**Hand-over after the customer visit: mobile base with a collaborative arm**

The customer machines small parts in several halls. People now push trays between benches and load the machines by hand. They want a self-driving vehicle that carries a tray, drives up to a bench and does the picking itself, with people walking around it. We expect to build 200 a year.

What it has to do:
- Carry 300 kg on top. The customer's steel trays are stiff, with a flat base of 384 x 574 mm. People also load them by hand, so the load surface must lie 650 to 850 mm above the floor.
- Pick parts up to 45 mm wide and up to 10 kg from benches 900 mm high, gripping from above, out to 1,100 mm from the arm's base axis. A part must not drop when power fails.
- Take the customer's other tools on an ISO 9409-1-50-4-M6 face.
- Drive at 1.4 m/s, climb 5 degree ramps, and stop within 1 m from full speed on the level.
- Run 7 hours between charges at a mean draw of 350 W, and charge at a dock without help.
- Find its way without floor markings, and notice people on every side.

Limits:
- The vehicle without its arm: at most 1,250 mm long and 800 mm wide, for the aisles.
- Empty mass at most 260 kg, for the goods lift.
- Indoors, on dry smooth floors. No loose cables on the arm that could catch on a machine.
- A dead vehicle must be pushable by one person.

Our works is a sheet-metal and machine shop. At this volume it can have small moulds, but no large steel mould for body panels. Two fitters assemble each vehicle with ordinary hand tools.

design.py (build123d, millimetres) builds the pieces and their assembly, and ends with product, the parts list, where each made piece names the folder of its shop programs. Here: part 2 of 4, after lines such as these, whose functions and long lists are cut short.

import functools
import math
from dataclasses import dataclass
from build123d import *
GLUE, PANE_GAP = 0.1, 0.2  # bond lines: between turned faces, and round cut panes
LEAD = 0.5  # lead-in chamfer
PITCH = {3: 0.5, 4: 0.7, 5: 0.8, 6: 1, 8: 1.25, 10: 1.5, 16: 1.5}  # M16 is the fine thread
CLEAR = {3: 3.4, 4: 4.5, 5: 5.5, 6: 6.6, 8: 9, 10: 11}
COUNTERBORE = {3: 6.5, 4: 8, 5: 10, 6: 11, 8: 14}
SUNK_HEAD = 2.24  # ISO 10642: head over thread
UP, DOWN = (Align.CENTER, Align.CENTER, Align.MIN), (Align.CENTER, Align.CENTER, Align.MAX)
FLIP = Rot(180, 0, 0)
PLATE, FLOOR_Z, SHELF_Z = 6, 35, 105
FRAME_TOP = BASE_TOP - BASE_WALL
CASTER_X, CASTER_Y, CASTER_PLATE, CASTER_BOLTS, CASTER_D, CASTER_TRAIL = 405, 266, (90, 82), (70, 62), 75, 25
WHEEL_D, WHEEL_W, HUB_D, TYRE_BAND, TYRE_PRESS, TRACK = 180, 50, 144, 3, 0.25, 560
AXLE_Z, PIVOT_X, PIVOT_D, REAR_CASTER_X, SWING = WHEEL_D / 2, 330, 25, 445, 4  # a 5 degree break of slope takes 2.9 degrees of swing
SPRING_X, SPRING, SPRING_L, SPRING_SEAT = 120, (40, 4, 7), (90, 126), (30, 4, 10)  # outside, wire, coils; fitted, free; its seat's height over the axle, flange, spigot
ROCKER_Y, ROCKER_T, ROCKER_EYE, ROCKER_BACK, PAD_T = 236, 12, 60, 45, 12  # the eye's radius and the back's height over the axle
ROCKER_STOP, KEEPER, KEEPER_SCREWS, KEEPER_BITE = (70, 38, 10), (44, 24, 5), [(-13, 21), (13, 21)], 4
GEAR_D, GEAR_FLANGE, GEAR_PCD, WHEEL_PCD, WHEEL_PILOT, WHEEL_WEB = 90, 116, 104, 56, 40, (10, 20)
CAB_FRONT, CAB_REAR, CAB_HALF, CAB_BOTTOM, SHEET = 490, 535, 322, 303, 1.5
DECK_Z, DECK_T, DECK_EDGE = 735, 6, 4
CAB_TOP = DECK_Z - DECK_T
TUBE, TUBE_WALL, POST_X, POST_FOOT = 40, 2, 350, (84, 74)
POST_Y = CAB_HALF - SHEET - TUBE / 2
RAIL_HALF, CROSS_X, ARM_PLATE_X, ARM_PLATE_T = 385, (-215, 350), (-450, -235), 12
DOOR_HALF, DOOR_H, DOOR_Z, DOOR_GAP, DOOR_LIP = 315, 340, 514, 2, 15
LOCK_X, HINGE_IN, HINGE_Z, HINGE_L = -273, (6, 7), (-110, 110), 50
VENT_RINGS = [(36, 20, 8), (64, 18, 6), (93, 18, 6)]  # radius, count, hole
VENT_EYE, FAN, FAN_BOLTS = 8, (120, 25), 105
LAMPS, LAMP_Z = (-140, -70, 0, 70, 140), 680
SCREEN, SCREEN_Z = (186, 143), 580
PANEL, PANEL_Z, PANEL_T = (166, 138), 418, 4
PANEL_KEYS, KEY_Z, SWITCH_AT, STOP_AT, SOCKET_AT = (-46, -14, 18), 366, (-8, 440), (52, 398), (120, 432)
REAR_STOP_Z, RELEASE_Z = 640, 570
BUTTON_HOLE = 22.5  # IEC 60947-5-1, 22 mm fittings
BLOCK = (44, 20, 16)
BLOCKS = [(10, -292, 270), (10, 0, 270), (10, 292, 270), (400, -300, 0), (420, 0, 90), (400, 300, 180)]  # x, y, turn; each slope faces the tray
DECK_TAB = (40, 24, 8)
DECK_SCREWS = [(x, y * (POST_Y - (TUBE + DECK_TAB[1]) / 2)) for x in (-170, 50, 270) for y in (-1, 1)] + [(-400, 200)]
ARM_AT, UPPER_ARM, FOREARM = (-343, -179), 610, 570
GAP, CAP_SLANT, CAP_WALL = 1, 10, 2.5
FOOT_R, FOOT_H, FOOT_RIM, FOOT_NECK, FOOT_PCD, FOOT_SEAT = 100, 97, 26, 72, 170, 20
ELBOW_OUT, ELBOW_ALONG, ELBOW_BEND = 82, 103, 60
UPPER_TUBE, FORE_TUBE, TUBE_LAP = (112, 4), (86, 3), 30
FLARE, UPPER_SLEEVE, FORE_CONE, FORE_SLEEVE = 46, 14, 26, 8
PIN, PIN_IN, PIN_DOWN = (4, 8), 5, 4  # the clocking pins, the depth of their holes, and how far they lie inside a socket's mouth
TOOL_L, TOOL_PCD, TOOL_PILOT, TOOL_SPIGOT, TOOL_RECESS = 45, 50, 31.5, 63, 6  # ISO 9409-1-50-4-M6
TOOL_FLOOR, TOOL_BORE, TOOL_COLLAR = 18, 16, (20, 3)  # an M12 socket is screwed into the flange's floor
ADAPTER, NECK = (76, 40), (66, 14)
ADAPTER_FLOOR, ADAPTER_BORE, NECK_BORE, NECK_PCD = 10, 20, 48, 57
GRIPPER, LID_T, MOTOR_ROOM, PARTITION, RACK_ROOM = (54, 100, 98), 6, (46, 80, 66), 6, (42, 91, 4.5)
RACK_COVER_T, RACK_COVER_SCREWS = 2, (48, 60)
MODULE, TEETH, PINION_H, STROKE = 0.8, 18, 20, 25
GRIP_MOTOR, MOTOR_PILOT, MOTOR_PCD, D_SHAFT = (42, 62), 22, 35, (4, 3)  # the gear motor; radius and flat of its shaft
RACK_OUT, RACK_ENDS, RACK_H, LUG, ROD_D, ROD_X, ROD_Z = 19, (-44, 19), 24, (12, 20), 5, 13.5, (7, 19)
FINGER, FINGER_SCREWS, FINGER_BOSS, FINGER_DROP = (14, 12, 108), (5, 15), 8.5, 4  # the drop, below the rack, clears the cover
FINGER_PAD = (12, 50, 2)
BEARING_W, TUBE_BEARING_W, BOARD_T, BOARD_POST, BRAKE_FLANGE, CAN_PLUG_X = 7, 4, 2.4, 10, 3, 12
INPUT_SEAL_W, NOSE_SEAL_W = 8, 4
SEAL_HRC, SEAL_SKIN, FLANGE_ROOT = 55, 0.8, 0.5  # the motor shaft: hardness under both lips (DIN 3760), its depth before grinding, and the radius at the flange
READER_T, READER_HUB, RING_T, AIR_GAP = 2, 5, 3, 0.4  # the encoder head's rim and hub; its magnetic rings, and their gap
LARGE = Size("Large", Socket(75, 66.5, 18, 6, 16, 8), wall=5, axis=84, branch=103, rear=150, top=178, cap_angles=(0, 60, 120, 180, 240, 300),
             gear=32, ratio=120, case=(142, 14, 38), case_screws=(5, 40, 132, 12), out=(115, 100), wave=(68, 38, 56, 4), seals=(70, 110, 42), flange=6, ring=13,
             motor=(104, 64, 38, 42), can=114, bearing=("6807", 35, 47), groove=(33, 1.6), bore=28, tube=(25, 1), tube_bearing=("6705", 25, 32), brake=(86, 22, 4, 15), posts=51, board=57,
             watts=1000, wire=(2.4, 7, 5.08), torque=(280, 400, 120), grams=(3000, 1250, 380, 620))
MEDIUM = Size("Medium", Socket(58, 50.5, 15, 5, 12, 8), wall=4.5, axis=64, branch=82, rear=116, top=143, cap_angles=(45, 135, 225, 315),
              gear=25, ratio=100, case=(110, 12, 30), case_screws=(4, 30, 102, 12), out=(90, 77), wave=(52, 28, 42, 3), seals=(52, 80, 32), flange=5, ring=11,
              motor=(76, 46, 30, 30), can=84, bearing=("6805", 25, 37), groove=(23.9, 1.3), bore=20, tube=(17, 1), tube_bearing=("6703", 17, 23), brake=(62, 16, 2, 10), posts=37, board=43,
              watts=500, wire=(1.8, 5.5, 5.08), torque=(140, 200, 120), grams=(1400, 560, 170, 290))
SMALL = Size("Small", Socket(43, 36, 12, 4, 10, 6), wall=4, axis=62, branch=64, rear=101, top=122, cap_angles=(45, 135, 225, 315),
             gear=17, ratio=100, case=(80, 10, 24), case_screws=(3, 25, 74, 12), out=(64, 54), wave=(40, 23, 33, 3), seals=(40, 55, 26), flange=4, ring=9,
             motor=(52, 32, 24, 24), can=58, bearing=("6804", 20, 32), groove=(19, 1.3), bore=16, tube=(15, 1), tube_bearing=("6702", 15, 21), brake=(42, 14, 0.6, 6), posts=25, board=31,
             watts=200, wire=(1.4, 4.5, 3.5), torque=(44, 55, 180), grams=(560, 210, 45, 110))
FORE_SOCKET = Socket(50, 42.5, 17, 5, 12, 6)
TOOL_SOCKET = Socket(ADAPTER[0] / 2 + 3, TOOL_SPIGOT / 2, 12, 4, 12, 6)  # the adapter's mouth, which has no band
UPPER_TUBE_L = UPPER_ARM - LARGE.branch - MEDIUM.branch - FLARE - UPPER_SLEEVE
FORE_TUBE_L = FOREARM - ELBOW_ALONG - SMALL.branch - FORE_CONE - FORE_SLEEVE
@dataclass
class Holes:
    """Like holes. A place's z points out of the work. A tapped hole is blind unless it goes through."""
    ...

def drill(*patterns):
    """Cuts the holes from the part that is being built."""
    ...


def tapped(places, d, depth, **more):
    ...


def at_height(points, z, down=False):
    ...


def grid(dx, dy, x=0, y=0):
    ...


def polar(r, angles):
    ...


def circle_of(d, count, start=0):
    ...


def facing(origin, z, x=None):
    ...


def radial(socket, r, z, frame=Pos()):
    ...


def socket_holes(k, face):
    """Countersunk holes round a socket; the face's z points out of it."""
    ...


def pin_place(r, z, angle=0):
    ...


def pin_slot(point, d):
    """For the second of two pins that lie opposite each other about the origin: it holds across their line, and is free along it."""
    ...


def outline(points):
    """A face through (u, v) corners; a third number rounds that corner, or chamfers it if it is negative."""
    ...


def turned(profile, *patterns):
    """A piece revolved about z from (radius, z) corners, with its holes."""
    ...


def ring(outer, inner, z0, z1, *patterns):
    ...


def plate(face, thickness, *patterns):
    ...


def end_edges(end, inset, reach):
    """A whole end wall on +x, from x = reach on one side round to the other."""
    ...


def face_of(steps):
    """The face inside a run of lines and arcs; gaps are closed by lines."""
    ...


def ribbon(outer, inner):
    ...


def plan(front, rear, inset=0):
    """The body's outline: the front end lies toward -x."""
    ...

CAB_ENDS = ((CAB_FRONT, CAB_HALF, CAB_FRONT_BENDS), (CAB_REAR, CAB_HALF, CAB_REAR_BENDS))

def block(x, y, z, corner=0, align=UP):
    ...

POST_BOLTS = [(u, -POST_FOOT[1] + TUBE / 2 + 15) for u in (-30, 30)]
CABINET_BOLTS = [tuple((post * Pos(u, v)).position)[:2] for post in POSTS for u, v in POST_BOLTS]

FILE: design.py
def caster_pad_holes():
    return [tapped(at_height(grid(*CASTER_BOLTS), PAD_T), 8, PAD_T, through=True)]


def make_caster_pad():
    with BuildSketch() as face:
        RectangleRounded(*CASTER_PLATE, 8)
    return plate(face.sketch, PAD_T, *caster_pad_holes())


def make_rocker_stop():
    """On the side wall, over the rocker's eye: it ends the drive wheel's rise. A second one is the spring's bracket."""
    w, reach, thick = ROCKER_STOP
    return plate(outline([(-w / 2, 0), (w / 2, 0), (w / 2 - 10, reach, 6), (10 - w / 2, reach, 6)]), thick)


SPRING_Z = [AXLE_Z + sum(SPRING_SEAT[:2]) + z for z in (0, SPRING_L[0])]


def spring_seat_profile():
    (outside, wire, _), (_, flange, spigot) = SPRING, SPRING_SEAT
    r, rim = outside / 2 - wire - 1, outside / 2 + 1
    return [(0, -flange), (rim, -flange), (rim, 0), (r, 0), (r, spigot, -2), (0, spigot)]


def make_spring_seat():
    return turned(spring_seat_profile())


def make_rocker_spring():
    """8 N/mm: it presses with 290 N as drawn, and with 170 to 405 N over the rocker's swing."""
    return ring(SPRING[0], SPRING[0] - 2 * SPRING[1], 0, SPRING_L[0])


WHEEL_Y = (TRACK - WHEEL_W) / 2
GEAR_FACE = ROCKER_Y + ROCKER_T / 2


def make_gear_motor():
    r = GEAR_D / 2 - 0.02
    return turned([(0, 14), (r - 2, 14, 4), (r - 2, 150), (r, 150), (r, GEAR_FACE), (GEAR_FLANGE / 2, GEAR_FACE), (GEAR_FLANGE / 2, GEAR_FACE + 6), (r, GEAR_FACE + 6),
                   (r, GEAR_FACE + 17), (35.1, GEAR_FACE + 17), (35.1, GEAR_FACE - 10), (0, GEAR_FACE - 10)], Holes(at_height(circle_of(GEAR_PCD, 6), GEAR_FACE + 6), CLEAR[5], 6))


def gear_output_holes():
    return [tapped(at_height(circle_of(WHEEL_PCD, 6), WHEEL_Y + WHEEL_WEB[0]), 6, 12, through=True)]


def make_gear_output():
    face, pilot = WHEEL_Y + WHEEL_WEB[0], WHEEL_PILOT / 2 - 0.02
    return turned([(0, GEAR_FACE - 9.9), (35, GEAR_FACE - 9.9), (35, face), (pilot, face), (pilot, face + 5, -LEAD), (0, face + 5)], *gear_output_holes())


def wheel_hub_profile():
    """The tyre's band is pressed on up to a shoulder. At the loose end of both tolerances it still holds 400 N m, over three times the drive's peak."""
    r, inside, shoulder, (a, b) = (HUB_D + TYRE_PRESS) / 2, HUB_D / 2 - 8, HUB_D / 2 + TYRE_BAND - LEAD, WHEEL_WEB
    return [(inside, -3, -LEAD), (shoulder, -3, -LEAD), (shoulder, 0), (r, 0), (r, WHEEL_W, -1), (inside, WHEEL_W, -LEAD), (inside, b, 3), (WHEEL_PILOT / 2, b, -LEAD), (WHEEL_PILOT / 2, a, -LEAD), (inside, a, 3)]


def wheel_hub_holes():
    return [Holes(at_height(circle_of(WHEEL_PCD, 6), WHEEL_WEB[1]), CLEAR[6], WHEEL_WEB[1] - WHEEL_WEB[0], through=True)]


def make_wheel_hub():
    return turned(wheel_hub_profile(), *wheel_hub_holes())


def make_tyre():
    """The polyurethane is cast onto its steel band."""
    bore = HUB_D / 2 + TYRE_BAND
    return turned([(bore, 0), (WHEEL_D / 2, 0, 5), (WHEEL_D / 2, WHEEL_W, 5), (bore, WHEEL_W)])


def make_tyre_band():
    # Its free bore is HUB_D; it is drawn as the hub stretches it
    r, outside = (HUB_D + TYRE_PRESS - 0.1) / 2, HUB_D / 2 + TYRE_BAND
    return turned([(r, 0, -LEAD), (outside, 0), (outside, WHEEL_W), (r, WHEEL_W, -LEAD)])


def make_caster_plate():
    with BuildPart() as part:
        Box(*CASTER_PLATE, 4, align=DOWN)
        fillet(part.edges().filter_by(Axis.Z), 8)
        Cylinder(30, 12, align=DOWN)
        Cylinder(8, 20, align=DOWN)
        drill(Holes(at_height(grid(*CASTER_BOLTS), 0), CLEAR[8], 4))
    return part.part


CASTER_AXLE = (CASTER_TRAIL, 0, CASTER_D / 2 - SHELF_Z)


def make_caster_fork():
    cheek = Plane.XZ * outline([(-22, -14), (26, -14), (CASTER_TRAIL + 12, CASTER_AXLE[2] - 11, 8), (CASTER_TRAIL - 12, CASTER_AXLE[2] - 11, 8)])
    with BuildPart() as part:
        extrude(cheek, 20, both=True)
        with Locations((0, 0, -22)):
            Box(120, 33, 80, align=DOWN, mode=Mode.SUBTRACT)
        with Locations((0, 0, -12.1)):
            Cylinder(30, 9, align=DOWN)
        with Locations(Pos(*CASTER_AXLE) * Rot(90, 0, 0)):
            Cylinder(5, 44)
        Cylinder(8.05, 20.1, align=DOWN, mode=Mode.SUBTRACT)
    return part.part


def make_caster_wheel():
    return turned([(5.05, -16.3), (14, -16.3), (14, -15), (CASTER_D / 2, -15, 5), (CASTER_D / 2, 15, 5), (14, 15), (14, 16.3), (5.05, 16.3)])


# ---------------------------------------------------------------- cabinet

SCREEN_SCREWS = grid(SCREEN[0] - 14, SCREEN[1] - 14, 0, SCREEN_Z)
PANEL_SCREWS = grid(PANEL[0] - 12, PANEL[1] - 12, 0, PANEL_Z)
PANEL_HOLES = [(y, KEY_Z) for y in PANEL_KEYS] + [SWITCH_AT, STOP_AT]


def shell(end, windows):
    """Half of the cabinet's wall, with half of each door opening."""
    wall = Pos(0, 0, CAB_BOTTOM) * ribbon(end_edges(end, 0, 0), end_edges(end, SHEET, 0))
    with BuildPart() as part:
        extrude(wall, CAB_TOP - CAB_BOTTOM, dir=(0, 0, 1))
        with BuildSketch(Plane.XZ):
            with Locations((0, DOOR_Z)):
                RectangleRounded(2 * (DOOR_HALF + DOOR_GAP), DOOR_H + 2 * DOOR_GAP, 2)
        extrude(amount=400, both=True, mode=Mode.SUBTRACT)
        extrude(windows, 600, dir=(1, 0, 0), mode=Mode.SUBTRACT)
    return part.part


def make_front_shell():
    with BuildSketch(Plane((0, 0, 0), (0, -1, 0), (-1, 0, 0))) as windows:
        with Locations(*[(y, LAMP_Z) for y in LAMPS], SOCKET_AT):
            Circle(BUTTON_HOLE / 2)
        with Locations((0, SCREEN_Z)):
            RectangleRounded(SCREEN[0] - 26, SCREEN[1] - 26, 2)
        with Locations((0, PANEL_Z)):
            RectangleRounded(PANEL[0] - 24, PANEL[1] - 6, 2)
        with Locations(*SCREEN_SCREWS, *PANEL_SCREWS):
            Circle(CLEAR[3] / 2)
    return shell(CAB_ENDS[0], windows.sketch)


def make_rear_shell():
    with BuildSketch(Plane.YZ) as windows:
        with Locations((0, REAR_STOP_Z), (0, RELEASE_Z)):
            Circle(BUTTON_HOLE / 2)
    return shell(CAB_ENDS[1], windows.sketch)


def box_tube(length):
    with BuildPart() as tube:
        with BuildSketch():
            RectangleRounded(TUBE, TUBE, 2 * TUBE_WALL)
            RectangleRounded(TUBE - 2 * TUBE_WALL, TUBE - 2 * TUBE_WALL, TUBE_WALL, mode=Mode.SUBTRACT)
        extrude(amount=length / 2, both=True)
    return tube.part


POST_L, CROSS_L = CAB_TOP - TUBE - FRAME_TOP - PLATE, 2 * POST_Y - TUBE


def make_post():
    return box_tube(POST_L)


def make_side_rail():
    return box_tube(2 * RAIL_HALF)


def deck_tab_holes():
    return [tapped([Pos(0, 0, DECK_TAB[2])], 4, DECK_TAB[2], through=True)]


def make_deck_tab():
    """Gives a deck screw the thread that the rail's wall is too thin for. The end covers' upper screws go into like tabs."""
    with BuildSketch() as face:
        Rectangle(*DECK_TAB[:2])
    return plate(face.sketch, DECK_TAB[2], *deck_tab_holes())


def make_cross_rail():
    return box_tube(CROSS_L)


def make_post_foot():
    (w, d), back = POST_FOOT, TUBE / 2
    foot = outline([(-w / 2, back - d, 6), (w / 2, back - d, 6), (w / 2, back, 6), (-w / 2, back, 6)])
    with BuildSketch() as face:
        add(foot)
        with Locations(*POST_BOLTS):
            Circle(CLEAR[10] / 2, mode=Mode.SUBTRACT)
        Circle(8, mode=Mode.SUBTRACT)
    return plate(face.sketch, PLATE)


FOOT_BOLTS, FOOT_DOWELS, CABLE_HOLE = circle_of(FOOT_PCD, 4, 45), circle_of(FOOT_PCD, 2), 40
FOOT_PIN, FOOT_PIN_IN = (8, 16), 12  # the dowels, and the depth of their seats in the foot


def under_arm(points):
    return [(ARM_AT[0] + x, ARM_AT[1] + y) for x, y in points]


def arm_plate_holes():
    return [tapped(at_height(under_arm(FOOT_BOLTS), ARM_PLATE_T), 8, ARM_PLATE_T, through=True), tapped(at_height(DECK_SCREWS[-1:], ARM_PLATE_T), 4, ARM_PLATE_T, through=True)]


def make_arm_plate():
    (x0, x1), half = ARM_PLATE_X, CROSS_L / 2
    rim = outline([(x0, -half, -30), (x1, -half), (x1, half), (x0, half, -30)])
    with BuildSketch() as face:
        add(rim)
        with Locations(ARM_AT):
            Circle(CABLE_HOLE / 2, mode=Mode.SUBTRACT)
        with Locations(*[(x, y) for x, y in CABINET_BOLTS if x < x1]):
            Circle(10, mode=Mode.SUBTRACT)  # lets the driver through
        with Locations(((x0 + x1) / 2, 65)):
            RectangleRounded(130, 210, 30, mode=Mode.SUBTRACT)
    return plate(face.sketch, ARM_PLATE_T, *arm_plate_holes())


BLOCK_SCREWS = [(-12, 0), (12, 0)]


def deck_holes():
    return [Holes(at_height(DECK_SCREWS, DECK_T), CLEAR[4], DECK_T, through=True, sink=SUNK_HEAD * 4),
            Holes(at_height(under_arm(FOOT_BOLTS), DECK_T), CLEAR[8], DECK_T, through=True),
            Holes(at_height(under_arm(FOOT_DOWELS), DECK_T), FOOT_PIN[0], DECK_T, through=True, ream=True),
            tapped([Pos(x, y, DECK_T) * Rot(0, 0, turn) * Pos(u, v) for x, y, turn in BLOCKS for u, v in BLOCK_SCREWS], 4, DECK_T, through=True)]


def make_deck():
    rim = plan(*CAB_ENDS)
    with BuildPart() as deck:
        extrude(rim, DECK_T)
        fillet(deck.faces().sort_by(Axis.Z)[-1].edges(), DECK_EDGE)
        with Locations(ARM_AT):
            Cylinder(CABLE_HOLE / 2, DECK_T, align=UP, mode=Mode.SUBTRACT)
        drill(*deck_holes())
    return deck.part


def tray_block_profile():
    _, w, h = BLOCK
    return [(-w / 2, 0), (w / 2, 0), (w / 2, h - 8), (w / 2 - 5, h), (-w / 2, h)]


def tray_block_holes():
    return [Holes(at_height([(u, v - 2) for u, v in BLOCK_SCREWS], BLOCK[2]), CLEAR[4], BLOCK[2], through=True, bore=(COUNTERBORE[4], 5))]


def make_tray_block():
    """Locates a tray on the deck; the slope leads it in."""
    section = Plane.YZ * outline(tray_block_profile())
    with BuildPart() as part:
        extrude(section, BLOCK[0] / 2, both=True)
        drill(*tray_block_holes())
    return part.part


DOOR_LIP_HALF, STANDOFF_HOLE = 285, 7.1


def make_door():
    """Outer face at z = 0, lips bent in at top and bottom."""
    half = DOOR_H / 2
    section = Plane.YZ * outline([(-half, -DOOR_LIP), (-half, 0, 2 * SHEET), (half, 0, 2 * SHEET), (half, -DOOR_LIP), (half - SHEET, -DOOR_LIP), (half - SHEET, -SHEET, SHEET), (SHEET - half, -SHEET, SHEET), (SHEET - half, -DOOR_LIP)])
    with BuildPart() as door:
        extrude(section, DOOR_LIP_HALF, both=True)
        with BuildSketch():
            RectangleRounded(2 * DOOR_HALF, DOOR_H, 2)
            Rectangle(2 * DOOR_LIP_HALF + 4, DOOR_H, mode=Mode.SUBTRACT)
            Rectangle(2 * DOOR_LIP_HALF + 4, DOOR_H - 8)
        extrude(amount=-SHEET)
        with BuildSketch():
            Circle(VENT_EYE / 2)
            for r, count, d in VENT_RINGS:
                with PolarLocations(r, count):
                    Circle(d / 2)
            with GridLocations(FAN_BOLTS, FAN_BOLTS, 2, 2):
                Circle(STANDOFF_HOLE / 2)
            with Locations((LOCK_X, 0)):
                Circle(BUTTON_HOLE / 2)
        extrude(amount=-SHEET, mode=Mode.SUBTRACT)
    return door.part


DOOR_STOP = (34, 60, 8)
CAM_Z, CAM_T, CAM_SQUARE = -SHEET - DOOR_STOP[2] - 0.5, 2, 8  # the usual 8 mm square of quarter-turn locks


def make_door_stop():
    with BuildSketch() as face:
        RectangleRounded(*DOOR_STOP[:2], 2)
    return plate(face.sketch, DOOR_STOP[2])


def make_lock_cam():
    with BuildSketch() as face:
        with Locations((-20, 0)):
            SlotCenterToCenter(40, 18)
        Rectangle(CAM_SQUARE + 0.2, CAM_SQUARE + 0.2, mode=Mode.SUBTRACT)
    return plate(face.sketch, CAM_T)


def make_hinge_leaf():
    """Fixed half of a concealed weld-on hinge, about its pin along y; z points out of the cabinet. The wing lies between its two knuckles."""
    reach = POST_X - TUBE / 2 - DOOR_HALF + HINGE_IN[0]
    with BuildPart() as leaf:
        with BuildSketch(Plane.XZ):
            Circle(5)
            Polygon((-4, 0), (-4, -15), (reach, -15), (reach, -10), (3, -10), (3, 0), align=None)
        extrude(amount=HINGE_L / 2, both=True)
        with Locations((0, 0, -10)):
            Box(20, HINGE_L / 2 + 0.2, 20, align=UP, mode=Mode.SUBTRACT)
        with Locations(Rot(90, 0, 0)):
            Cylinder(2.5, HINGE_L)
    return leaf.part


def make_hinge_wing():
    with BuildPart() as wing:
        with BuildSketch(Plane.XZ):
            Circle(5)
            Polygon((0, 0), (0, HINGE_IN[1] - SHEET), (-24, HINGE_IN[1] - SHEET), (-24, 0), align=None)
            Circle(2.55, mode=Mode.SUBTRACT)
        extrude(amount=HINGE_L / 4, both=True)
    return wing.part


def make_fan():
    with BuildPart() as fan:
        Box(FAN[0], FAN[0], FAN[1], align=DOWN)
        fillet(fan.edges().filter_by(Axis.Z), 6)
        Cylinder(57, FAN[1], align=DOWN, mode=Mode.SUBTRACT)
        Cylinder(21, FAN[1], align=DOWN)
        with Locations((0, 0, 3 - FAN[1])):
            with PolarLocations(0, 2, angular_range=180):
                Box(116, 5, 3, align=DOWN)
        with PolarLocations(37, 7):
            with Locations((0, 0, -11)):
                Box(36, 24, 1.5, rotation=(35, 0, 0))
        drill(Holes(at_height(grid(FAN_BOLTS, FAN_BOLTS), 0), CLEAR[4], FAN[1]))
    return fan.part


def panel_holes():
    return [tapped(at_height([(-y, z - PANEL_Z) for y, z in PANEL_SCREWS], PANEL_T), 3, PANEL_T, through=True)]


def make_panel():
    with BuildSketch() as face:
        RectangleRounded(*PANEL, 4)
        with Locations(*[(-y, z - PANEL_Z) for y, z in PANEL_HOLES]):
            Circle(BUTTON_HOLE / 2, mode=Mode.SUBTRACT)
    return plate(face.sketch, PANEL_T, *panel_holes())


def screen_holes():
    return [tapped(at_height([(y, z - SCREEN_Z) for y, z in SCREEN_SCREWS], 0, down=True), 3, 4.2, through=True)]


def make_screen():
    with BuildPart() as screen:
        Box(*SCREEN, 5, align=UP)
        fillet(screen.edges().filter_by(Axis.Z), 4)
        with Locations((0, 0, 5)):
            Box(SCREEN[0] - 22, SCREEN[1] - 22, 0.5, align=DOWN, mode=Mode.SUBTRACT)
        Box(SCREEN[0] - 28, SCREEN[1] - 28, 30, align=DOWN)
        drill(*screen_holes())
    return screen.part


def fitting(head, depth=35):
    """A 22 mm panel fitting: its head's corners above the panel's face, and a threaded barrel behind."""
    return turned([(0, -depth), (9, -depth), (9, -14), (11, -14), (11, 0), *head])


def square_fitting(w, h, thick, corner, knob):
    barrel = fitting([(0, 0)])
    with BuildPart() as part:
        Box(w, h, thick, align=UP)
        fillet(part.edges().filter_by(Axis.Z), corner)
        fillet(part.faces().sort_by(Axis.Z)[-1].edges(), 2)
        with Locations((0, 0, thick)):
            Box(*knob, align=UP)
        add(barrel)
    return part.part


def lock_spindle_holes():
    return [tapped([Pos(0, 0, CAM_Z - CAM_T + 0.1) * FLIP], 5, 9, through=True)]


def make_lock_spindle():
    spindle = turned([(0, CAM_Z), (7, CAM_Z), (7, 2), (9, 2), (9, 5, 1), (0, 5)])
    with BuildPart() as part:
        add(spindle)
        with Locations((0, 0, CAM_Z)):
            Box(CAM_SQUARE, CAM_SQUARE, CAM_T - 0.1, align=DOWN)
        drill(*lock_spindle_holes())
        with Locations((0, 0, 5)):
            Box(2, 10, 3, align=DOWN, mode=Mode.SUBTRACT)
    return part.part


# ---------------------------------------------------------------- arm: links

def branch_face(s):
    return Pos(0, s.branch, s.axis) * Rot(-90, 0, 0)


def cap_places(s):
    return [Pos(x, y, s.rear + y * math.tan(math.radians(CAP_SLANT))) for x, y in polar(s.boss, s.cap_angles)]


def case_places(s, z, down=True):
    return at_height(circle_of(*s.case_screws[2:], 180 / s.case_screws[3]), z, down)


@functools.cache
def housing_outside(name, stock=0):
    """Barrel and branch, blended; stock lengthens the three ends."""
    s = SIZES[name]
    with BuildPart() as body:
        with Locations(Pos(0, 0, -30) * Rot(0, 0, -90)):
            Cylinder(s.r, s.top + 60, align=UP)
        with Locations(branch_face(s) * Pos(0, 0, stock)):
            Cylinder(s.socket.body, s.branch + stock, align=DOWN)
        fillet([e for e in body.edges() if e.geom_type not in (GeomType.LINE, GeomType.CIRCLE)], s.r / 12)
        split(bisect_by=s.seam.offset(stock), keep=Keep.BOTTOM)
        split(bisect_by=Plane.XY.offset(-stock))
    return body.part


@functools.cache
def housing_room(name, past=20):
    """The cored room: it leaves a sleeve and a ring for the reducer, and bosses for the cap's screws."""
    s = SIZES[name]
    ring_end, seat = s.shoulder + s.ring, s.case[0] / 2 - 2
    barrel = turned([(0, -past), (seat, -past), (seat, s.shoulder - 2, 2), (s.can / 2 + 2.5, s.shoulder - 2), (s.can / 2 + 2.5, ring_end), (s.r - s.wall, ring_end, 2), (s.r - s.wall, s.top + past), (0, s.top + past)])
    with BuildPart() as room:
        with Locations(branch_face(s) * Pos(0, 0, past)):
            Cylinder(s.socket.room, s.branch + past, align=DOWN)
        Cylinder(s.r - 0.5, ring_end + 2.5, align=UP, mode=Mode.SUBTRACT)
        add(barrel)
        with Locations(*[p * Pos(0, 0, -13) for p in cap_places(s)]):
            Cylinder(4.6, 18, align=UP, mode=Mode.SUBTRACT)
    return room.part


NOTCH_W, NOTCH_DEEP = PIN[0] + 0.04, PIN_DOWN + PIN[0] / 2 + 0.5


def socket_notch(k, face):
    """Takes the spigot's clocking pin; the band covers it."""
    return face * Pos((k.bore + k.r) / 2, 0) * block(k.r - k.bore + 2, NOTCH_W, NOTCH_DEEP, align=DOWN)


def socket_cuts(k, face):
    """The bore with its lead-in, the seat of the band, and the notch."""
    bore = turned([(0, 0), (k.bore + LEAD, 0), (k.bore, -LEAD), (k.bore, -k.depth), (0, -k.depth)])
    return [face * bore, face * ring(2 * k.r + 4, 2 * k.seat, -k.depth, 0), socket_notch(k, face)]


def turned_socket(profile, k, face, holes):
    """A turned piece that ends in a socket at that face."""
    blank, notch = turned(profile, *holes), socket_notch(k, face)
    with BuildPart() as part:
        add(blank)
        add(notch, mode=Mode.SUBTRACT)
    return part.part


def housing_holes(s):
    return [tapped(case_places(s, s.shoulder), s.case_screws[0], s.ring + 2, through=True), tapped(cap_places(s), 3, 8.5, above=1), socket_holes(s.socket, branch_face(s))]


def housing(s):
    outside, room, socket = housing_outside(s.name), housing_room(s.name), socket_cuts(s.socket, branch_face(s))
    r = s.case[0] / 2
    seat = turned([(0, 0), (r + LEAD, 0), (r, LEAD), (r, s.shoulder), (0, s.shoulder)])
    with BuildPart() as part:
        add(outside)
        add(room, mode=Mode.SUBTRACT)
        add([seat, *socket], mode=Mode.SUBTRACT)
        drill(*housing_holes(s))
    return part.part


CAP_GRIP, CAP_DRAFT = 3, 1  # plastic under a screw's head


def cap_body(s, wall=0):
    """The cap's outside, or with a wall the room in it; it reaches below the seam."""
    lean = lambda z: s.r - wall - (z - s.rear) * math.tan(math.radians(CAP_DRAFT))
    low, high = s.rear - 30 - wall, s.top - wall
    return turned([(0, low), (lean(low), low), (lean(high), high, s.r / 7 - wall), (0, high)])


def cap_wells(s):
    """What the mould's pins form: a well for each screw's head, and its hole."""
    well = turned([(0, -5), (CLEAR[3] / 2, -5), (CLEAR[3] / 2, CAP_GRIP), (3, CAP_GRIP), (3.5, 50), (0, 50)])
    return [p * well for p in cap_places(s)]


def cap(s):
    """A flat crown over a slanted seam; ribs that reach into the housing centre it."""
    outer, inner, wells = cap_body(s), cap_body(s, CAP_WALL), cap_wells(s)
    lip, step = s.r - s.wall - 0.9, s.cap_angles[1] - s.cap_angles[0]
    ribs = []
    for angle in (a + step / 3 for a in s.cap_angles):
        z = s.rear + polar(lip, [angle])[0][1] * math.tan(math.radians(CAP_SLANT))
        rib = Plane.XZ * outline([(lip - 2, z - 2.5), (lip - 0.5, z - 2.5), (lip, z + 1), (s.r, z + 1), (s.r, s.top), (lip - 5, s.top)])
        half = 0.55 + (s.top - z) * math.tan(math.radians(0.6))
        wedge = Plane.YZ * outline([(-0.5, z - 3), (0.5, z - 3), (half, s.top), (-half, s.top)])
        ribs.append(Rot(0, 0, angle) * (Solid.extrude(Pos(0, -2) * rib.faces()[0], (0, 4, 0)) & Solid.extrude(wedge.faces()[0], (s.r + 1, 0, 0))) & cap_body(s, 1))
    with BuildPart() as part:
        add(outer)
        add(inner, mode=Mode.SUBTRACT)
        with Locations(*[p * Pos(0, 0, -3) for p in cap_places(s)]):
            Cone(4.7, 5.3, 50, align=UP)
        add(outer, mode=Mode.INTERSECT)
        split(bisect_by=s.seam)
        add(ribs)
        add(wells, mode=Mode.SUBTRACT)
    return part.part


def band_profile_of(k):
    return [(k.band, 0), (k.r, 0, 0.8), (k.r, -k.depth, 0.8), (k.band, -k.depth)]


def band(k):
    return turned(band_profile_of(k))


def foot_profile():
    k = LARGE.socket
    floor_z = FOOT_H - k.depth
    return [(FOOT_R - 28, 0, -1), (FOOT_R, 0, -1), (FOOT_R, FOOT_RIM, 14), (k.r, FOOT_NECK, 14), (k.r, floor_z), (k.seat, floor_z), (k.seat, FOOT_H), (k.bore, FOOT_H, -LEAD), (k.bore, floor_z),
            (k.bore - 5, floor_z), (k.bore - 5, 60), (FOOT_R - 28, 30)]


def foot_holes():
    return [Holes(at_height(FOOT_BOLTS, FOOT_NECK), CLEAR[8], FOOT_NECK, through=True, bore=(COUNTERBORE[8], FOOT_NECK - FOOT_SEAT)),
            Holes(at_height(FOOT_DOWELS[:1], 0, down=True), FOOT_PIN[0], FOOT_PIN_IN, ream=True), socket_holes(LARGE.socket, Pos(0, 0, FOOT_H))]


def foot_slot():
    return pin_slot(FOOT_DOWELS[1], FOOT_PIN[0])


def make_foot():
    blank, slot = turned_socket(foot_profile(), LARGE.socket, Pos(0, 0, FOOT_H), foot_holes()), foot_slot()
    with BuildPart() as foot:
        add(blank)
        extrude(slot, FOOT_PIN_IN, dir=(0, 0, 1), mode=Mode.SUBTRACT)
    return foot.part


ELBOW_FACE = Pos(0, ELBOW_ALONG, -ELBOW_OUT) * Rot(-90, 0, 0)


def elbow_body(r0, r1, past=0):
    """A quarter bend that slims from r0 to r1, between two straights."""
    straight, sections = ELBOW_OUT - ELBOW_BEND, []
    for i in range(9):
        f = i / 8
        turn = Pos(0, ELBOW_BEND, -straight) * Rot(90 * f, 0, 0) * Pos(0, -ELBOW_BEND, 0)
        sections.append(turn * Face(Wire.make_circle(r0 + (r1 - r0) * f * f * (3 - 2 * f))))
    with BuildPart() as body:
        loft(sections)
        with Locations((0, 0, past)):
            Cylinder(r0, straight + past, align=DOWN)
        with Locations(ELBOW_FACE * Pos(0, 0, past)):
            Cylinder(r1, ELBOW_ALONG - ELBOW_BEND + past, align=DOWN)
    return body.part


def elbow_holes():
    return [socket_holes(MEDIUM.socket, Pos()), socket_holes(FORE_SOCKET, ELBOW_FACE)]


def make_elbow():
    a, b = MEDIUM.socket, FORE_SOCKET
    outside, room = elbow_body(a.body, b.body), elbow_body(a.room, b.room, 5)
    cuts = socket_cuts(a, Pos()) + socket_cuts(b, ELBOW_FACE)
    with BuildPart() as part:
        add(outside)
        add(room, mode=Mode.SUBTRACT)
        add(cuts, mode=Mode.SUBTRACT)
        drill(*elbow_holes())
    return part.part


def link_end_profile(k, tube, length):
    """A spigot for the socket below z = 0, a collar or flare, and a spigot that is bonded in the tube."""
    r, lap, room = tube[0] / 2, tube[0] / 2 - tube[1] - GLUE, k.bore - 1.5 * k.screw
    thin, top = lap - 3.5, length + TUBE_LAP
    outside = [(k.body, 0), (k.body, length / 5, length / 2), (r, length * 0.85, length / 2), (r, length)] if k.body - r > 3 else [(r, 0), (r, length)]
    inside = [(thin, top, -LEAD), (thin, length * 0.8), (room, 0)] if room > thin else [(thin, top, -LEAD), (thin, 4 + thin - room), (room, 4)]
    return [(room, 0.2 - k.depth, -LEAD), (k.spigot, 0.2 - k.depth, -LEAD), (k.spigot, 0), *outside, (lap, length), (lap, top, -1), *inside]


def link_end_holes(k, tube, length):
    """The socket's screws; the pin that clocks it in the socket, and the one that clocks it in the tube."""
    lap = tube[0] / 2 - tube[1] - GLUE
    return [tapped(radial(k, k.spigot, -k.depth / 2), k.screw, 1.5 * k.screw + 0.5, through=True), Holes([pin_place(k.spigot, -PIN_DOWN)], PIN[0], 1.5 * k.screw + 0.5, through=True, ream=True),
            Holes([pin_place(lap, length + TUBE_LAP / 2)], PIN[0], 4, through=True, ream=True)]

LINK_ENDS = {"Upper arm flare": (LARGE.socket, UPPER_TUBE, FLARE), "Upper arm sleeve": (MEDIUM.socket, UPPER_TUBE, UPPER_SLEEVE),
             "Forearm cone": (FORE_SOCKET, FORE_TUBE, FORE_CONE), "Forearm sleeve": (SMALL.socket, FORE_TUBE, FORE_SLEEVE)}


def link_end(name):
    return turned(link_end_profile(*LINK_ENDS[name]), *link_end_holes(*LINK_ENDS[name]))


LINK_TUBES = {"Upper arm tube": (UPPER_TUBE, UPPER_TUBE_L, 180), "Forearm tube": (FORE_TUBE, FORE_TUBE_L, 0)}  # the last is the angle between its two pins


def link_tube_holes(tube, length, twist):
    """Reamed in one jig: they set the axes at the two ends parallel."""
    return [Holes([pin_place(tube[0] / 2, TUBE_LAP / 2), pin_place(tube[0] / 2, length - TUBE_LAP / 2, twist)], PIN[0], tube[1] + 0.5, through=True, ream=True)]


def link_tube(tube, length, twist):
    return ring(tube[0], tube[0] - 2 * tube[1], 0, length, *link_tube_holes(tube, length, twist))


def make_upper_arm_tube():
    return link_tube(*LINK_TUBES["Upper arm tube"])


def make_forearm_tube():
    return link_tube(*LINK_TUBES["Forearm tube"])


# ---------------------------------------------------------------- arm: the inside of a joint

SIZES = {s.name: s for s in (LARGE, MEDIUM, SMALL)}


def out_places(s, z):
    return at_height(circle_of(s.out[1], 2 * s.socket.count, 90 / s.socket.count), z, down=True)


def wave_places(s, z):
    return at_height(circle_of(s.wave[2], 4), z)


def post_places(s, z):
    return at_height(circle_of(2 * s.posts, 3), z)


def reducer_case(s):
    """Flexspline with the outer ring of the crossed roller bearing."""
    d, z0, z1 = s.case
    inner, wave = s.out[0] / 2 + 0.05, s.wave[0] / 2 + 0.05
    return turned([(inner, z0), (d / 2 - 0.02, z0), (d / 2 - 0.02, z1, -LEAD), (wave, z1), (wave, z1 - 3), (inner, z1 - 3)], Holes(case_places(s, z0), CLEAR[s.case_screws[0]], z1 - z0))


def reducer_output_holes(s):
    return [tapped(out_places(s, 0), s.case_screws[0], 2.4 * s.case_screws[0], through=True)]


def reducer_output(s):
    """Circular spline with the inner ring of the crossed roller bearing."""
    return ring(s.out[0], s.wave[0] + 0.1, 0, s.case[2] - 3.1, *reducer_output_holes(s))


def wave_generator_holes(s):
    return [tapped(wave_places(s, s.wave_end), s.wave[3], 8, through=True)]


def wave_generator(s):
    r, bore, z = s.wave[0] / 2, s.wave[1] / 2, BEARING_W + 1
    return turned([(bore, z), (r, z), (r, s.wave_end), (bore, s.wave_end, -LEAD)], *wave_generator_holes(s))


TUBE_SEAT, NOSE_SEAT = 12, 1 + NOSE_SEAL_W  # the centre tube and the seal on the shaft's nose are pressed in this deep


def output_flange_profile(s):
    """Its pilot holds the motor shaft's front bearing, free to slide. Behind that a seal keeps the grease out of the hollow shaft, and the centre tube is pressed to a shoulder."""
    k, pilot, dish = s.socket, s.wave[0] / 2 + 0.03, s.out[1] / 2 - 1.6 * s.case_screws[0] - 2
    seat, seal, tube, bore, web = s.bearing[2] / 2 + 0.005, s.seals[2] / 2, s.tube[0] / 2 - 0.01, s.tube[0] / 2 - s.tube[1], -TUBE_SEAT - 2
    return [(tube, -TUBE_SEAT), (tube, -NOSE_SEAT, -LEAD), (seal, -NOSE_SEAT), (seal, -1, -0.3), (seat, -1), (seat, BEARING_W, -LEAD), (pilot, BEARING_W, -LEAD), (pilot, 0), (k.spigot, 0),
            (k.spigot, -s.thick, -LEAD), (dish, -s.thick), (dish, web, 0.5), (bore, web, 1), (bore, -TUBE_SEAT)]


def out_screw(s):
    """Length of the output's screws, and the metal under their heads."""
    d = s.case_screws[0]
    length = {3: 12, 4: 16, 5: 20}[d]
    return length, length - 2 * d


def output_flange_holes(s):
    k, d = s.socket, s.case_screws[0]
    return [Holes(out_places(s, -s.thick), CLEAR[d], s.thick, through=True, bore=(COUNTERBORE[d], s.thick - out_screw(s)[1])),
            tapped(radial(k, k.spigot, -GAP - k.depth / 2), k.screw, round(k.length - (k.seat - k.bore) + k.sunk + 1.5, 1)),
            Holes([pin_place(k.spigot, -GAP - PIN_DOWN)], PIN[0], PIN_IN + 0.5, ream=True)]


def output_flange(s):
    return turned(output_flange_profile(s), *output_flange_holes(s))


def centre_tube_ends(s):
    return -TUBE_SEAT, s.board_z - 2


def centre_tube(s):
    """Turns with the output, guards the leads and carries the output's encoder ring. Ground; its rear end runs in the encoder head's bearing."""
    return ring(s.tube[0] + 0.01, s.tube[0] - 2 * s.tube[1], *centre_tube_ends(s))


def motor_shaft_profile(s, stock=0):
    """A nose for a seal and the front bearing, pilot and flange for the wave generator (the input seal runs on its rim), then seats for rotor, rear bearing, brake hub and encoder ring.
    It is induction-hardened from the nose to the flange. Stock is left on the seats that are ground."""
    bore, rotor, seat, pilot = s.bore / 2, s.motor[3] / 2 - 0.02, s.bearing[1] / 2, s.wave[1] / 2 - 0.02
    z, flange, end, ground = s.wave_end, s.wave_end + s.shaft_flange, s.ring_z + RING_T, seat + 0.005 + stock
    nose, rim = LEAD - NOSE_SEAT, s.seals[0] / 2 + stock
    return [(bore, nose, -0.3), (ground, nose, -LEAD - stock), (ground, BEARING_W), (pilot + stock, BEARING_W), (pilot + stock, z - stock, FLANGE_ROOT), (rim, z - stock), (rim, flange, -LEAD - stock),
            (rotor + 1, flange, FLANGE_ROOT), (rotor + 1, s.stator_z + 3), (rotor, s.stator_z + 3), (rotor, s.stator_end - 1, -0.3), (seat + 1.4, s.stator_end - 1), (seat + 1.4, s.bearing_z), (ground, s.bearing_z),
            (ground, s.can_end + 0.1), (seat - 0.02, s.can_end + 1.1), (seat - 0.02, s.ring_z, -0.3), (ground - 0.995, s.ring_z), (ground - 0.995, end, -0.3 - stock), (bore, end, -0.3)]


def motor_shaft_holes(s):
    return [Holes(wave_places(s, s.wave_end + s.shaft_flange), CLEAR[s.wave[3]], s.shaft_flange, through=True)]


def motor_shaft(s):
    blank, groove = turned(motor_shaft_profile(s), *motor_shaft_holes(s)), ring(s.can, s.groove[0], s.can_end, s.can_end + s.groove[1])
    with BuildPart() as shaft:
        add(blank)
        add(groove, mode=Mode.SUBTRACT)
        with Locations(*[(0, y * (s.flat + 4.98), s.hub_z) for y in (-1, 1)]):
            Box(s.can, 10, 60, align=UP, mode=Mode.SUBTRACT)
    return shaft.part


def motor_can_profile(s):
    """Holds input seal, stator and rear bearing in line; its flange is clamped behind the reducer, and the brake clamps the bearing against its lip."""
    z, r, stator, seat, wall = s.case[2], s.can / 2, s.motor[0] / 2 + 0.025, s.bearing[2] / 2 - 0.005, s.stator_end + 2
    seal = s.seals[1] / 2
    return [(stator, s.seal_end, -LEAD), (seal, s.seal_end), (seal, z, -LEAD), (s.case[0] / 2 - 0.06, z), (s.case[0] / 2 - 0.06, s.shoulder, -LEAD), (r, s.shoulder), (r, s.can_end, -LEAD), (seat, s.can_end, -0.3), (seat, s.bearing_z),
            (seat - 2, s.bearing_z), (seat - 2, wall), (stator - 3, wall), (stator - 3, s.stator_end), (stator, s.stator_end)]


MOTOR_LEAD, BRAKE_LEAD, ENCODER_LEAD = 180, 335, 25  # angles at which the leads rise to the board
SOCKET_IN = 8  # from the board's edge to the sockets of brake and encoder, on its top


def lead_place(s, z, angles=(MOTOR_LEAD,)):
    return at_height(polar((s.brake[0] + s.motor[0]) / 4, angles), z)


def motor_can_holes(s):
    return [Holes(case_places(s, s.shoulder, False), CLEAR[s.case_screws[0]], s.flange, through=True), tapped(post_places(s, s.can_end), 3, 6.5),
            Holes(lead_place(s, s.can_end), s.lead_hole, s.can_end - s.stator_end, through=True)]


def motor_can(s):
    return turned(motor_can_profile(s), *motor_can_holes(s))


def brake_body(s):
    """Spring-applied brake: coil, springs and armature on a flange."""
    r, hub, disc, z = s.brake[0] / 2, s.bearing[1] / 2 + 2.4, s.brake[0] / 2 - 3, s.can_end + 4
    return turned([(hub, s.can_end), (s.can / 2, s.can_end), (s.can / 2, s.can_end + BRAKE_FLANGE), (r, s.can_end + BRAKE_FLANGE), (r, s.brake_end), (hub, s.brake_end),
                   (hub, z + 2.2), (disc + 0.5, z + 2.2), (disc + 0.5, z - 0.2), (hub, z - 0.2)],
                  Holes(post_places(s, s.can_end + BRAKE_FLANGE), CLEAR[3], BRAKE_FLANGE), Holes(lead_place(s, s.can_end + BRAKE_FLANGE), s.lead_hole, BRAKE_FLANGE))


def brake_disc(s):
    """Its hub floats on the shaft's flats."""
    hub, disc, z, ends = s.bearing[1] / 2 + 1.8, s.brake[0] / 2 - 3, s.can_end + 4, (s.hub_z + 0.2, s.ring_z - 0.2)
    blank = turned([(0, ends[0]), (hub, ends[0]), (hub, z), (disc, z), (disc, z + 2), (hub, z + 2), (hub, ends[1]), (0, ends[1])])
    bore = flatted(s.bearing[1] / 2, -s.flat, s.flat)
    with BuildPart() as part:
        add(blank)
        extrude(bore, s.ring_z, mode=Mode.SUBTRACT)
    return part.part


def encoder_reader(s):
    """Reads the motor's ring from above and the output's ring from below; its hub holds the centre tube's bearing."""
    z, hub, seat = s.reader_z, s.posts - 4.5, s.tube_bearing[2] / 2 - 0.005
    top, lip = z + READER_HUB, z + READER_HUB - TUBE_BEARING_W
    return turned([(seat - 1, z), (s.can / 2, z), (s.can / 2, z + READER_T), (hub, z + READER_T), (hub, top), (seat, top), (seat, lip), (seat - 1, lip)],
                  Holes(post_places(s, z + READER_T), CLEAR[3], READER_T), Holes(lead_place(s, top, (MOTOR_LEAD, BRAKE_LEAD)), s.lead_hole, READER_HUB))


def motor_ring(s):
    """Smaller than the brake's body, outside which the leads rise."""
    return ring(s.brake[0] - 8, s.bearing[1] - 2, s.ring_z, s.ring_z + RING_T)


def lead_sleeve(s):
    """Guides the three phases from the motor can past brake and encoder ring."""
    return ring(s.wire[1], s.wire[1] - 1, s.stator_end + 2, s.reader_z + READER_T)


def lip_seal(bore, outside, width):
    """Its back lies on z = 0, and its lip points up, to the grease. Rim and lip are drawn unsqueezed."""
    case, shaft, wall = outside / 2 + 0.25, bore / 2 - 0.25, 1.5 if outside - bore > 10 else 1
    return turned([(case, 0), (case, width), (case - wall, width), (case - wall, wall), (shaft + wall + 0.5, wall), (shaft, width - 1), (shaft, width - 2), (shaft + wall, 0)])


def output_ring(s):
    """Its collar stops on the bearing's inner ring, which sets the air gap."""
    z, bore, collar, r = s.reader_z + READER_HUB, s.tube[0] / 2 - 0.005, s.tube[0] / 2 + 1.2, s.posts - 9
    return turned([(bore, z), (collar, z), (collar, z + AIR_GAP), (r, z + AIR_GAP), (r, z + AIR_GAP + RING_T), (bore, z + AIR_GAP + RING_T)])


BOARD_HOLE = 3.2


def board_bore(s):
    return s.tube[0]


def drive_board(s):
    return ring(2 * s.board, board_bore(s), 0, BOARD_T, Holes(post_places(s, BOARD_T), BOARD_HOLE, BOARD_T))


def standoff(length, tail=6):
    with BuildPart() as part:
        with BuildSketch():
            RegularPolygon(2.5, 6, major_radius=False)
        extrude(amount=length)
        Cylinder(1.5, tail, align=DOWN)
        drill(tapped([Pos(0, 0, length)], 3, 6, through=True))
    return part.part


def make_large_housing():
    return housing(LARGE)


def make_large_cap():
    return cap(LARGE)


def make_large_motor_can():
    return motor_can(LARGE)


def make_large_motor_shaft():
    return motor_shaft(LARGE)


def make_large_output_flange():
    return output_flange(LARGE)


def make_large_centre_tube():
    return centre_tube(LARGE)


def make_large_drive_board():
    return drive_board(LARGE)


def make_large_band():
    return band(LARGE.socket)


def make_medium_housing():
    return housing(MEDIUM)


def make_medium_cap():
    return cap(MEDIUM)


def make_medium_motor_can():
    return motor_can(MEDIUM)


def make_medium_motor_shaft():
    return motor_shaft(MEDIUM)


def make_medium_output_flange():
    return output_flange(MEDIUM)


def make_medium_centre_tube():
    return centre_tube(MEDIUM)


def make_medium_drive_board():
    return drive_board(MEDIUM)


def make_medium_band():
    return band(MEDIUM.socket)


def make_small_housing():
    return housing(SMALL)


def make_small_cap():
    return cap(SMALL)


def make_small_motor_can():
    return motor_can(SMALL)


def make_small_motor_shaft():
    return motor_shaft(SMALL)


def make_small_output_flange():
    return output_flange(SMALL)


def make_small_centre_tube():
    return centre_tube(SMALL)


def make_small_drive_board():
    return drive_board(SMALL)


def make_small_band():
    return band(SMALL.socket)


def make_forearm_band():
    return band(FORE_SOCKET)


def make_upper_arm_flare():
    return link_end("Upper arm flare")


def make_upper_arm_sleeve():
    return link_end("Upper arm sleeve")


def make_forearm_cone():
    return link_end("Forearm cone")


def make_forearm_sleeve():
    return link_end("Forearm sleeve")


# ---------------------------------------------------------------- tool flange and gripper; z = 0 is the face of the tool flange

TOOL_BOLTS, TOOL_DOWEL = circle_of(TOOL_PCD, 4, 45), polar(TOOL_PCD / 2, [0])
NECK_SCREWS, NECK_PINS = polar(NECK_PCD / 2, [60, 120, 240, 300]), polar(NECK_PCD / 2, [90, 270])
TOOL_THREAD = TOOL_RECESS + TOOL_COLLAR[1]  # where the socket's thread begins


def tool_flange_profile():
    k, collar, core = SMALL.socket, TOOL_COLLAR[0] / 2, (TOOL_BORE - PITCH[TOOL_BORE]) / 2
    floor_z = TOOL_L - k.depth
    return [(TOOL_PILOT / 2, 0, -LEAD), (TOOL_SPIGOT / 2, 0, -LEAD), (TOOL_SPIGOT / 2, 6), (k.body, 6, 4), (k.body, floor_z), (k.seat, floor_z), (k.seat, TOOL_L), (k.bore, TOOL_L, -LEAD),
            (k.bore, floor_z), (k.room, floor_z), (k.room, TOOL_FLOOR, 1), (core, TOOL_FLOOR), (core, TOOL_THREAD), (collar, TOOL_THREAD), (collar, TOOL_RECESS), (TOOL_PILOT / 2, TOOL_RECESS)]


def tool_flange_holes():
    return [tapped(at_height(TOOL_BOLTS, 0, down=True), 6, 12), Holes(at_height(TOOL_DOWEL, 0, down=True), 6, 8, ream=True),
            tapped([Pos(0, 0, TOOL_THREAD) * FLIP], TOOL_BORE, TOOL_FLOOR - TOOL_THREAD, through=True), socket_holes(SMALL.socket, Pos(0, 0, TOOL_L))]


def make_tool_flange():
    return turned_socket(tool_flange_profile(), SMALL.socket, Pos(0, 0, TOOL_L), tool_flange_holes())


def make_tool_socket():
    """It lies below the floor of the standard's recess."""
    collar, r = TOOL_COLLAR[0] / 2 - 0.5, TOOL_BORE / 2
    return turned([(6, TOOL_RECESS), (collar, TOOL_RECESS), (collar, TOOL_THREAD), (r, TOOL_THREAD), (r, TOOL_FLOOR - 1), (0, TOOL_FLOOR - 1), (0, TOOL_RECESS + 9), (6, TOOL_RECESS + 9)])


PLUG_END = -30


def make_tool_plug():
    """Its coupling sleeve stands out of the adapter's floor, where fingers reach it."""
    return turned([(0, TOOL_RECESS + 8), (6, TOOL_RECESS + 8, -LEAD), (6, TOOL_RECESS), (7.5, TOOL_RECESS), (7.5, PLUG_END + 8), (4, PLUG_END), (0, PLUG_END)])


MOUTH = FLIP * Rot(0, 0, -90)  # of the adapter; its notch lies toward the camera
ADAPTER_FACE = Pos(0, 0, -ADAPTER[1]) * MOUTH


def adapter_profile():
    """A cup that stays on the flange: the ISO 9409 pilot on top, and below it room for the screws' heads and the plug."""
    k, pilot, bore, h = TOOL_SOCKET, TOOL_PILOT / 2 - 0.02, ADAPTER_BORE / 2, ADAPTER[1]
    return [(bore, 4, -LEAD), (pilot, 4, -LEAD), (pilot, 0), (k.seat, 0, -1), (k.seat, -h, -LEAD), (k.bore, -h, -LEAD), (k.bore, -ADAPTER_FLOOR, 1), (bore, -ADAPTER_FLOOR, -LEAD)]


def adapter_holes():
    return [Holes(at_height(TOOL_BOLTS, 0), CLEAR[6], ADAPTER_FLOOR, through=True), Holes(at_height(TOOL_DOWEL, 0), 6, ADAPTER_FLOOR, through=True, ream=True), socket_holes(TOOL_SOCKET, ADAPTER_FACE)]


def make_adapter():
    return turned_socket(adapter_profile(), TOOL_SOCKET, ADAPTER_FACE, adapter_holes())


def neck_profile():
    """The gripper's spigot; the slack of its lead lies coiled inside."""
    k, bore, (d, h) = TOOL_SOCKET, NECK_BORE / 2, NECK
    return [(bore, k.depth, -1), (k.spigot, k.depth, -LEAD), (k.spigot, 0), (d / 2, 0), (d / 2, -h, -LEAD), (bore, -h, -LEAD)]


def neck_holes():
    """The adapter's screws and the clocking pin; the lid's screws and pins."""
    k, wall = TOOL_SOCKET, (TOOL_SPIGOT - NECK_BORE) / 2
    return [tapped(radial(k, k.spigot, -k.depth / 2, MOUTH), k.screw, wall + 0.2, through=True), Holes([MOUTH * pin_place(k.spigot, -PIN_DOWN)], PIN[0], wall + 0.2, through=True, ream=True),
            tapped(at_height(NECK_SCREWS, -NECK[1], down=True), 4, 10), Holes(at_height(NECK_PINS, -NECK[1], down=True), PIN[0], PIN_IN + 0.5, ream=True)]


def make_gripper_neck():
    return turned(neck_profile(), *neck_holes())


LID_SCREWS, LID_PINS = grid(GRIPPER[0] - 11, GRIPPER[1] - 10), [(sign * 10, sign * (GRIPPER[1] - 10) / 2) for sign in (-1, 1)]
MOTOR_SCREWS = circle_of(MOTOR_PCD, 4, 45)
CEILING = -MOTOR_ROOM[2] - PARTITION  # of the racks' room, below the body's top
BRACKET_SCREWS = [(0, -18), (0, -38)]


def gripper_lid_holes():
    return [Holes(at_height(LID_SCREWS + NECK_SCREWS, LID_T), CLEAR[4], LID_T, through=True), Holes(at_height([LID_PINS[0], NECK_PINS[0]], LID_T), PIN[0], LID_T, through=True, ream=True)]


def gripper_lid_slots():
    return [pin_slot(pins[1], PIN[0]) for pins in (LID_PINS, NECK_PINS)]


def gripper_lid_blank():
    with BuildSketch() as face:
        RectangleRounded(*GRIPPER[:2], 4)
        Circle(TOOL_BORE / 2, mode=Mode.SUBTRACT)
    return plate(face.sketch, LID_T)


def make_gripper_lid():
    blank, slots = gripper_lid_blank(), gripper_lid_slots()
    with BuildPart() as lid:
        add(blank)
        drill(*gripper_lid_holes())
        for slot in slots:
            extrude(slot, LID_T, dir=(0, 0, 1), mode=Mode.SUBTRACT)
    return lid.part


def gripper_body_holes():
    end = GRIPPER[1] / 2
    return [tapped(at_height(LID_SCREWS, 0), 4, 10), Holes(at_height(LID_PINS, 0), PIN[0], PIN_IN + 0.5, ream=True),
            Holes(at_height(MOTOR_SCREWS, CEILING, down=True), CLEAR[4], PARTITION, through=True, sink=SUNK_HEAD * 4),
            Holes([facing((x, y * end, CEILING - z), (0, y, 0)) for x in (-ROD_X, ROD_X) for y in (-1, 1) for z in ROD_Z], ROD_D, end - RACK_ROOM[1] / 2 + 1, through=True, ream=True),
            tapped([facing((x, end, z), (0, 1, 0)) for x, z in BRACKET_SCREWS], 4, end - MOTOR_ROOM[1] / 2, through=True),
            Holes([facing((0, end, -8), (0, 1, 0))], 6, end - MOTOR_ROOM[1] / 2, through=True), tapped(at_height(grid(*RACK_COVER_SCREWS), -GRIPPER[2], down=True), 3, 8)]


def make_gripper_body():
    with BuildPart() as body:
        Box(*GRIPPER, align=DOWN)
        fillet(body.edges().filter_by(Axis.Z), 4)
        with BuildSketch():
            RectangleRounded(*MOTOR_ROOM[:2], 8.5)
        extrude(amount=-MOTOR_ROOM[2], mode=Mode.SUBTRACT)
        with BuildSketch(Plane.XY.offset(CEILING)):
            RectangleRounded(*RACK_ROOM)
        extrude(amount=-GRIPPER[2], mode=Mode.SUBTRACT)
        Cylinder(MOTOR_PILOT / 2, GRIPPER[2], align=DOWN, mode=Mode.SUBTRACT)
        drill(*gripper_body_holes())
    return body.part


def gripper_motor_holes():
    return [tapped(at_height(MOTOR_SCREWS, 0, down=True), 4, 8, through=True)]


def make_gripper_motor():
    """Gear head and motor, then the narrower cap over brake, encoder and driver."""
    r, length, pilot, shaft = GRIP_MOTOR[0] / 2, GRIP_MOTOR[1], MOTOR_PILOT / 2 - 0.02, D_SHAFT[0] + 0.05
    return turned([(shaft, -2), (pilot, -2, -0.3), (pilot, 0), (r, 0), (r, length - 12), (r - 3, length - 12), (r - 3, length, 1), (0, length), (0, 12), (shaft, 12)], *gripper_motor_holes())


PITCH_R, BACKLASH, PINION_Z = MODULE * TEETH / 2, 0.05, CEILING - 4 - PINION_H


def flatted(r, *flats):
    """A round section, cut off at these y."""
    with BuildSketch(mode=Mode.PRIVATE) as face:
        Circle(r)
        with Locations(*[(0, y + math.copysign(r, y)) for y in flats]):
            Rectangle(2 * r, 2 * r, mode=Mode.SUBTRACT)
    return face.sketch


def make_gripper_shaft():
    blank = turned([(0, 11.9), (D_SHAFT[0] - 0.02, 11.9), (D_SHAFT[0] - 0.02, PINION_Z + MOTOR_ROOM[2], -0.3), (0, PINION_Z + MOTOR_ROOM[2])])
    with BuildPart() as shaft:
        add(blank)
        with Locations((0, D_SHAFT[1] + 0.98, PINION_Z + MOTOR_ROOM[2])):
            Box(2 * D_SHAFT[0], 2, PINION_H, align=UP, mode=Mode.SUBTRACT)
    return shaft.part


def make_pinion():
    """Involute teeth; one points along +x."""
    base, root, tip = PITCH_R * math.cos(math.radians(20)), PITCH_R - 1.25 * MODULE, PITCH_R + MODULE
    involute = lambda r: math.degrees(math.tan(a := math.acos(min(base / r, 1))) - a)
    half = lambda r: math.degrees((math.pi * MODULE / 2 - BACKLASH) / 2 / PITCH_R) + involute(PITCH_R) - involute(r)
    steps = []
    for a in (360 * i / TEETH for i in range(TEETH)):
        flank = lambda side, radii: [polar(r, [a + side * half(r)])[0] for r in radii]
        steps += [flank(-1, (root, base)), flank(-1, (base, PITCH_R, tip)), flank(1, (tip, PITCH_R, base)), flank(1, (base, root))]
    teeth, bore = face_of(steps), flatted(*D_SHAFT)
    with BuildPart() as pinion:
        extrude(teeth, PINION_H)
        extrude(bore, PINION_H, mode=Mode.SUBTRACT)
    return pinion.part


JAW = STROKE + FINGER_PAD[2]  # each finger's face from the middle, as drawn
LUG_Y, RACK_IN = FINGER_BOSS - JAW, PITCH_R - MODULE  # the lug's outer face, and the tips of the teeth
RACK_ROOT = PITCH_R + 1.25 * MODULE
LUG_IN = RACK_ROOT + 0.3  # the lug stands behind the roots, so that the teeth run out past it
RACK_GAPS = [i * math.pi * MODULE for i in range(-12, 4)]


def rack_profile():
    (y0, y1), low = RACK_ENDS, -RACK_H - FINGER_DROP - LUG[1]
    return [(y0, 0), (y0, -RACK_H), (LUG_Y, -RACK_H), (LUG_Y, low), (LUG_Y + LUG[0], low), (LUG_Y + LUG[0], -RACK_H), (y1, -RACK_H), (y1, 0)]


def rack_holes():
    """For the rods, with a wider mouth that holds grease; and for the finger."""
    mouths = [facing((ROD_X, RACK_ENDS[0], 1 - z), (0, -1, 0)) for z in ROD_Z]
    return [Holes(mouths, ROD_D + 1, 5), Holes(mouths, ROD_D, RACK_ENDS[1] - RACK_ENDS[0], through=True, ream=True),
            tapped([facing((ROD_X, LUG_Y, -RACK_H - FINGER_DROP - z), (0, -1, 0)) for z in FINGER_SCREWS], 4, LUG[0], through=True)]


def make_rack():
    """Slides on two rods; the lug below takes the finger."""
    tips, root, lean = RACK_IN, RACK_ROOT, math.tan(math.radians(20))
    side = Plane.YZ.offset(tips) * outline(rack_profile())
    width = lambda x: (math.pi * MODULE / 2 + BACKLASH) / 2 + (PITCH_R - x) * lean
    gap = outline([(tips - 0.1, -width(tips - 0.1)), (root, -width(root)), (root, width(root)), (tips - 0.1, width(tips - 0.1))])
    with BuildPart() as rack:
        extrude(side, RACK_OUT - tips, dir=(1, 0, 0))
        with Locations((LUG_IN, LUG_Y, -RACK_H)):
            Box(LUG_IN - tips, LUG[0], FINGER_DROP + LUG[1], align=(Align.MAX, Align.MIN, Align.MAX), mode=Mode.SUBTRACT)
        extrude([Pos(0, y) * gap.faces()[0] for y in RACK_GAPS], RACK_H, dir=(0, 0, -1), mode=Mode.SUBTRACT)
        drill(*rack_holes())
    return rack.part


def make_rack_cover():
    """Shuts the gear room. Each rack's lug runs in a slot, which the rack itself covers over the whole stroke."""
    with BuildSketch() as face:
        RectangleRounded(*GRIPPER[:2], 4)
        with PolarLocations((RACK_IN + RACK_OUT) / 2, 2):
            RectangleRounded(RACK_OUT - RACK_IN + 1, LUG[0] + STROKE + 1, 1, mode=Mode.SUBTRACT)
        with GridLocations(*RACK_COVER_SCREWS, 2, 2):
            Circle(CLEAR[3] / 2, mode=Mode.SUBTRACT)
    return plate(face.sketch, RACK_COVER_T)


def finger_holes():
    return [Holes([Pos(ROD_X, -z, FINGER[1]) for z in FINGER_SCREWS], CLEAR[4], FINGER[1] + FINGER_BOSS, through=True, bore=(COUNTERBORE[4], 4.5))]


def make_finger():
    """A boss on its head lies on the rack's lug."""
    w, t, length = FINGER
    side = outline([(-4.5, 0, 1), (-4.5, -LUG[1] - 2, 5), (-w / 2, -LUG[1] - 10, 5), (-w / 2, -length, 3), (w / 2, -length, 3), (w / 2, -LUG[1] - 10, 5), (RACK_OUT, -LUG[1] - 1, 1), (RACK_OUT, 0)])
    with BuildPart() as finger:
        extrude(side, t, dir=(0, 0, 1))
        with Locations((RACK_OUT, 0)):
            Box(RACK_OUT - RACK_IN, LUG[1], FINGER_BOSS, align=Align.MAX)
        drill(*finger_holes())
    return finger.part


def make_finger_pad():
    with BuildSketch() as face:
        RectangleRounded(*FINGER_PAD[:2], 3)
    return plate(face.sketch, FINGER_PAD[2])


BRACKET, CAMERA_SCREWS = (36, 46, 44), [(-10, 26), (10, 26)]  # width, leg, shelf
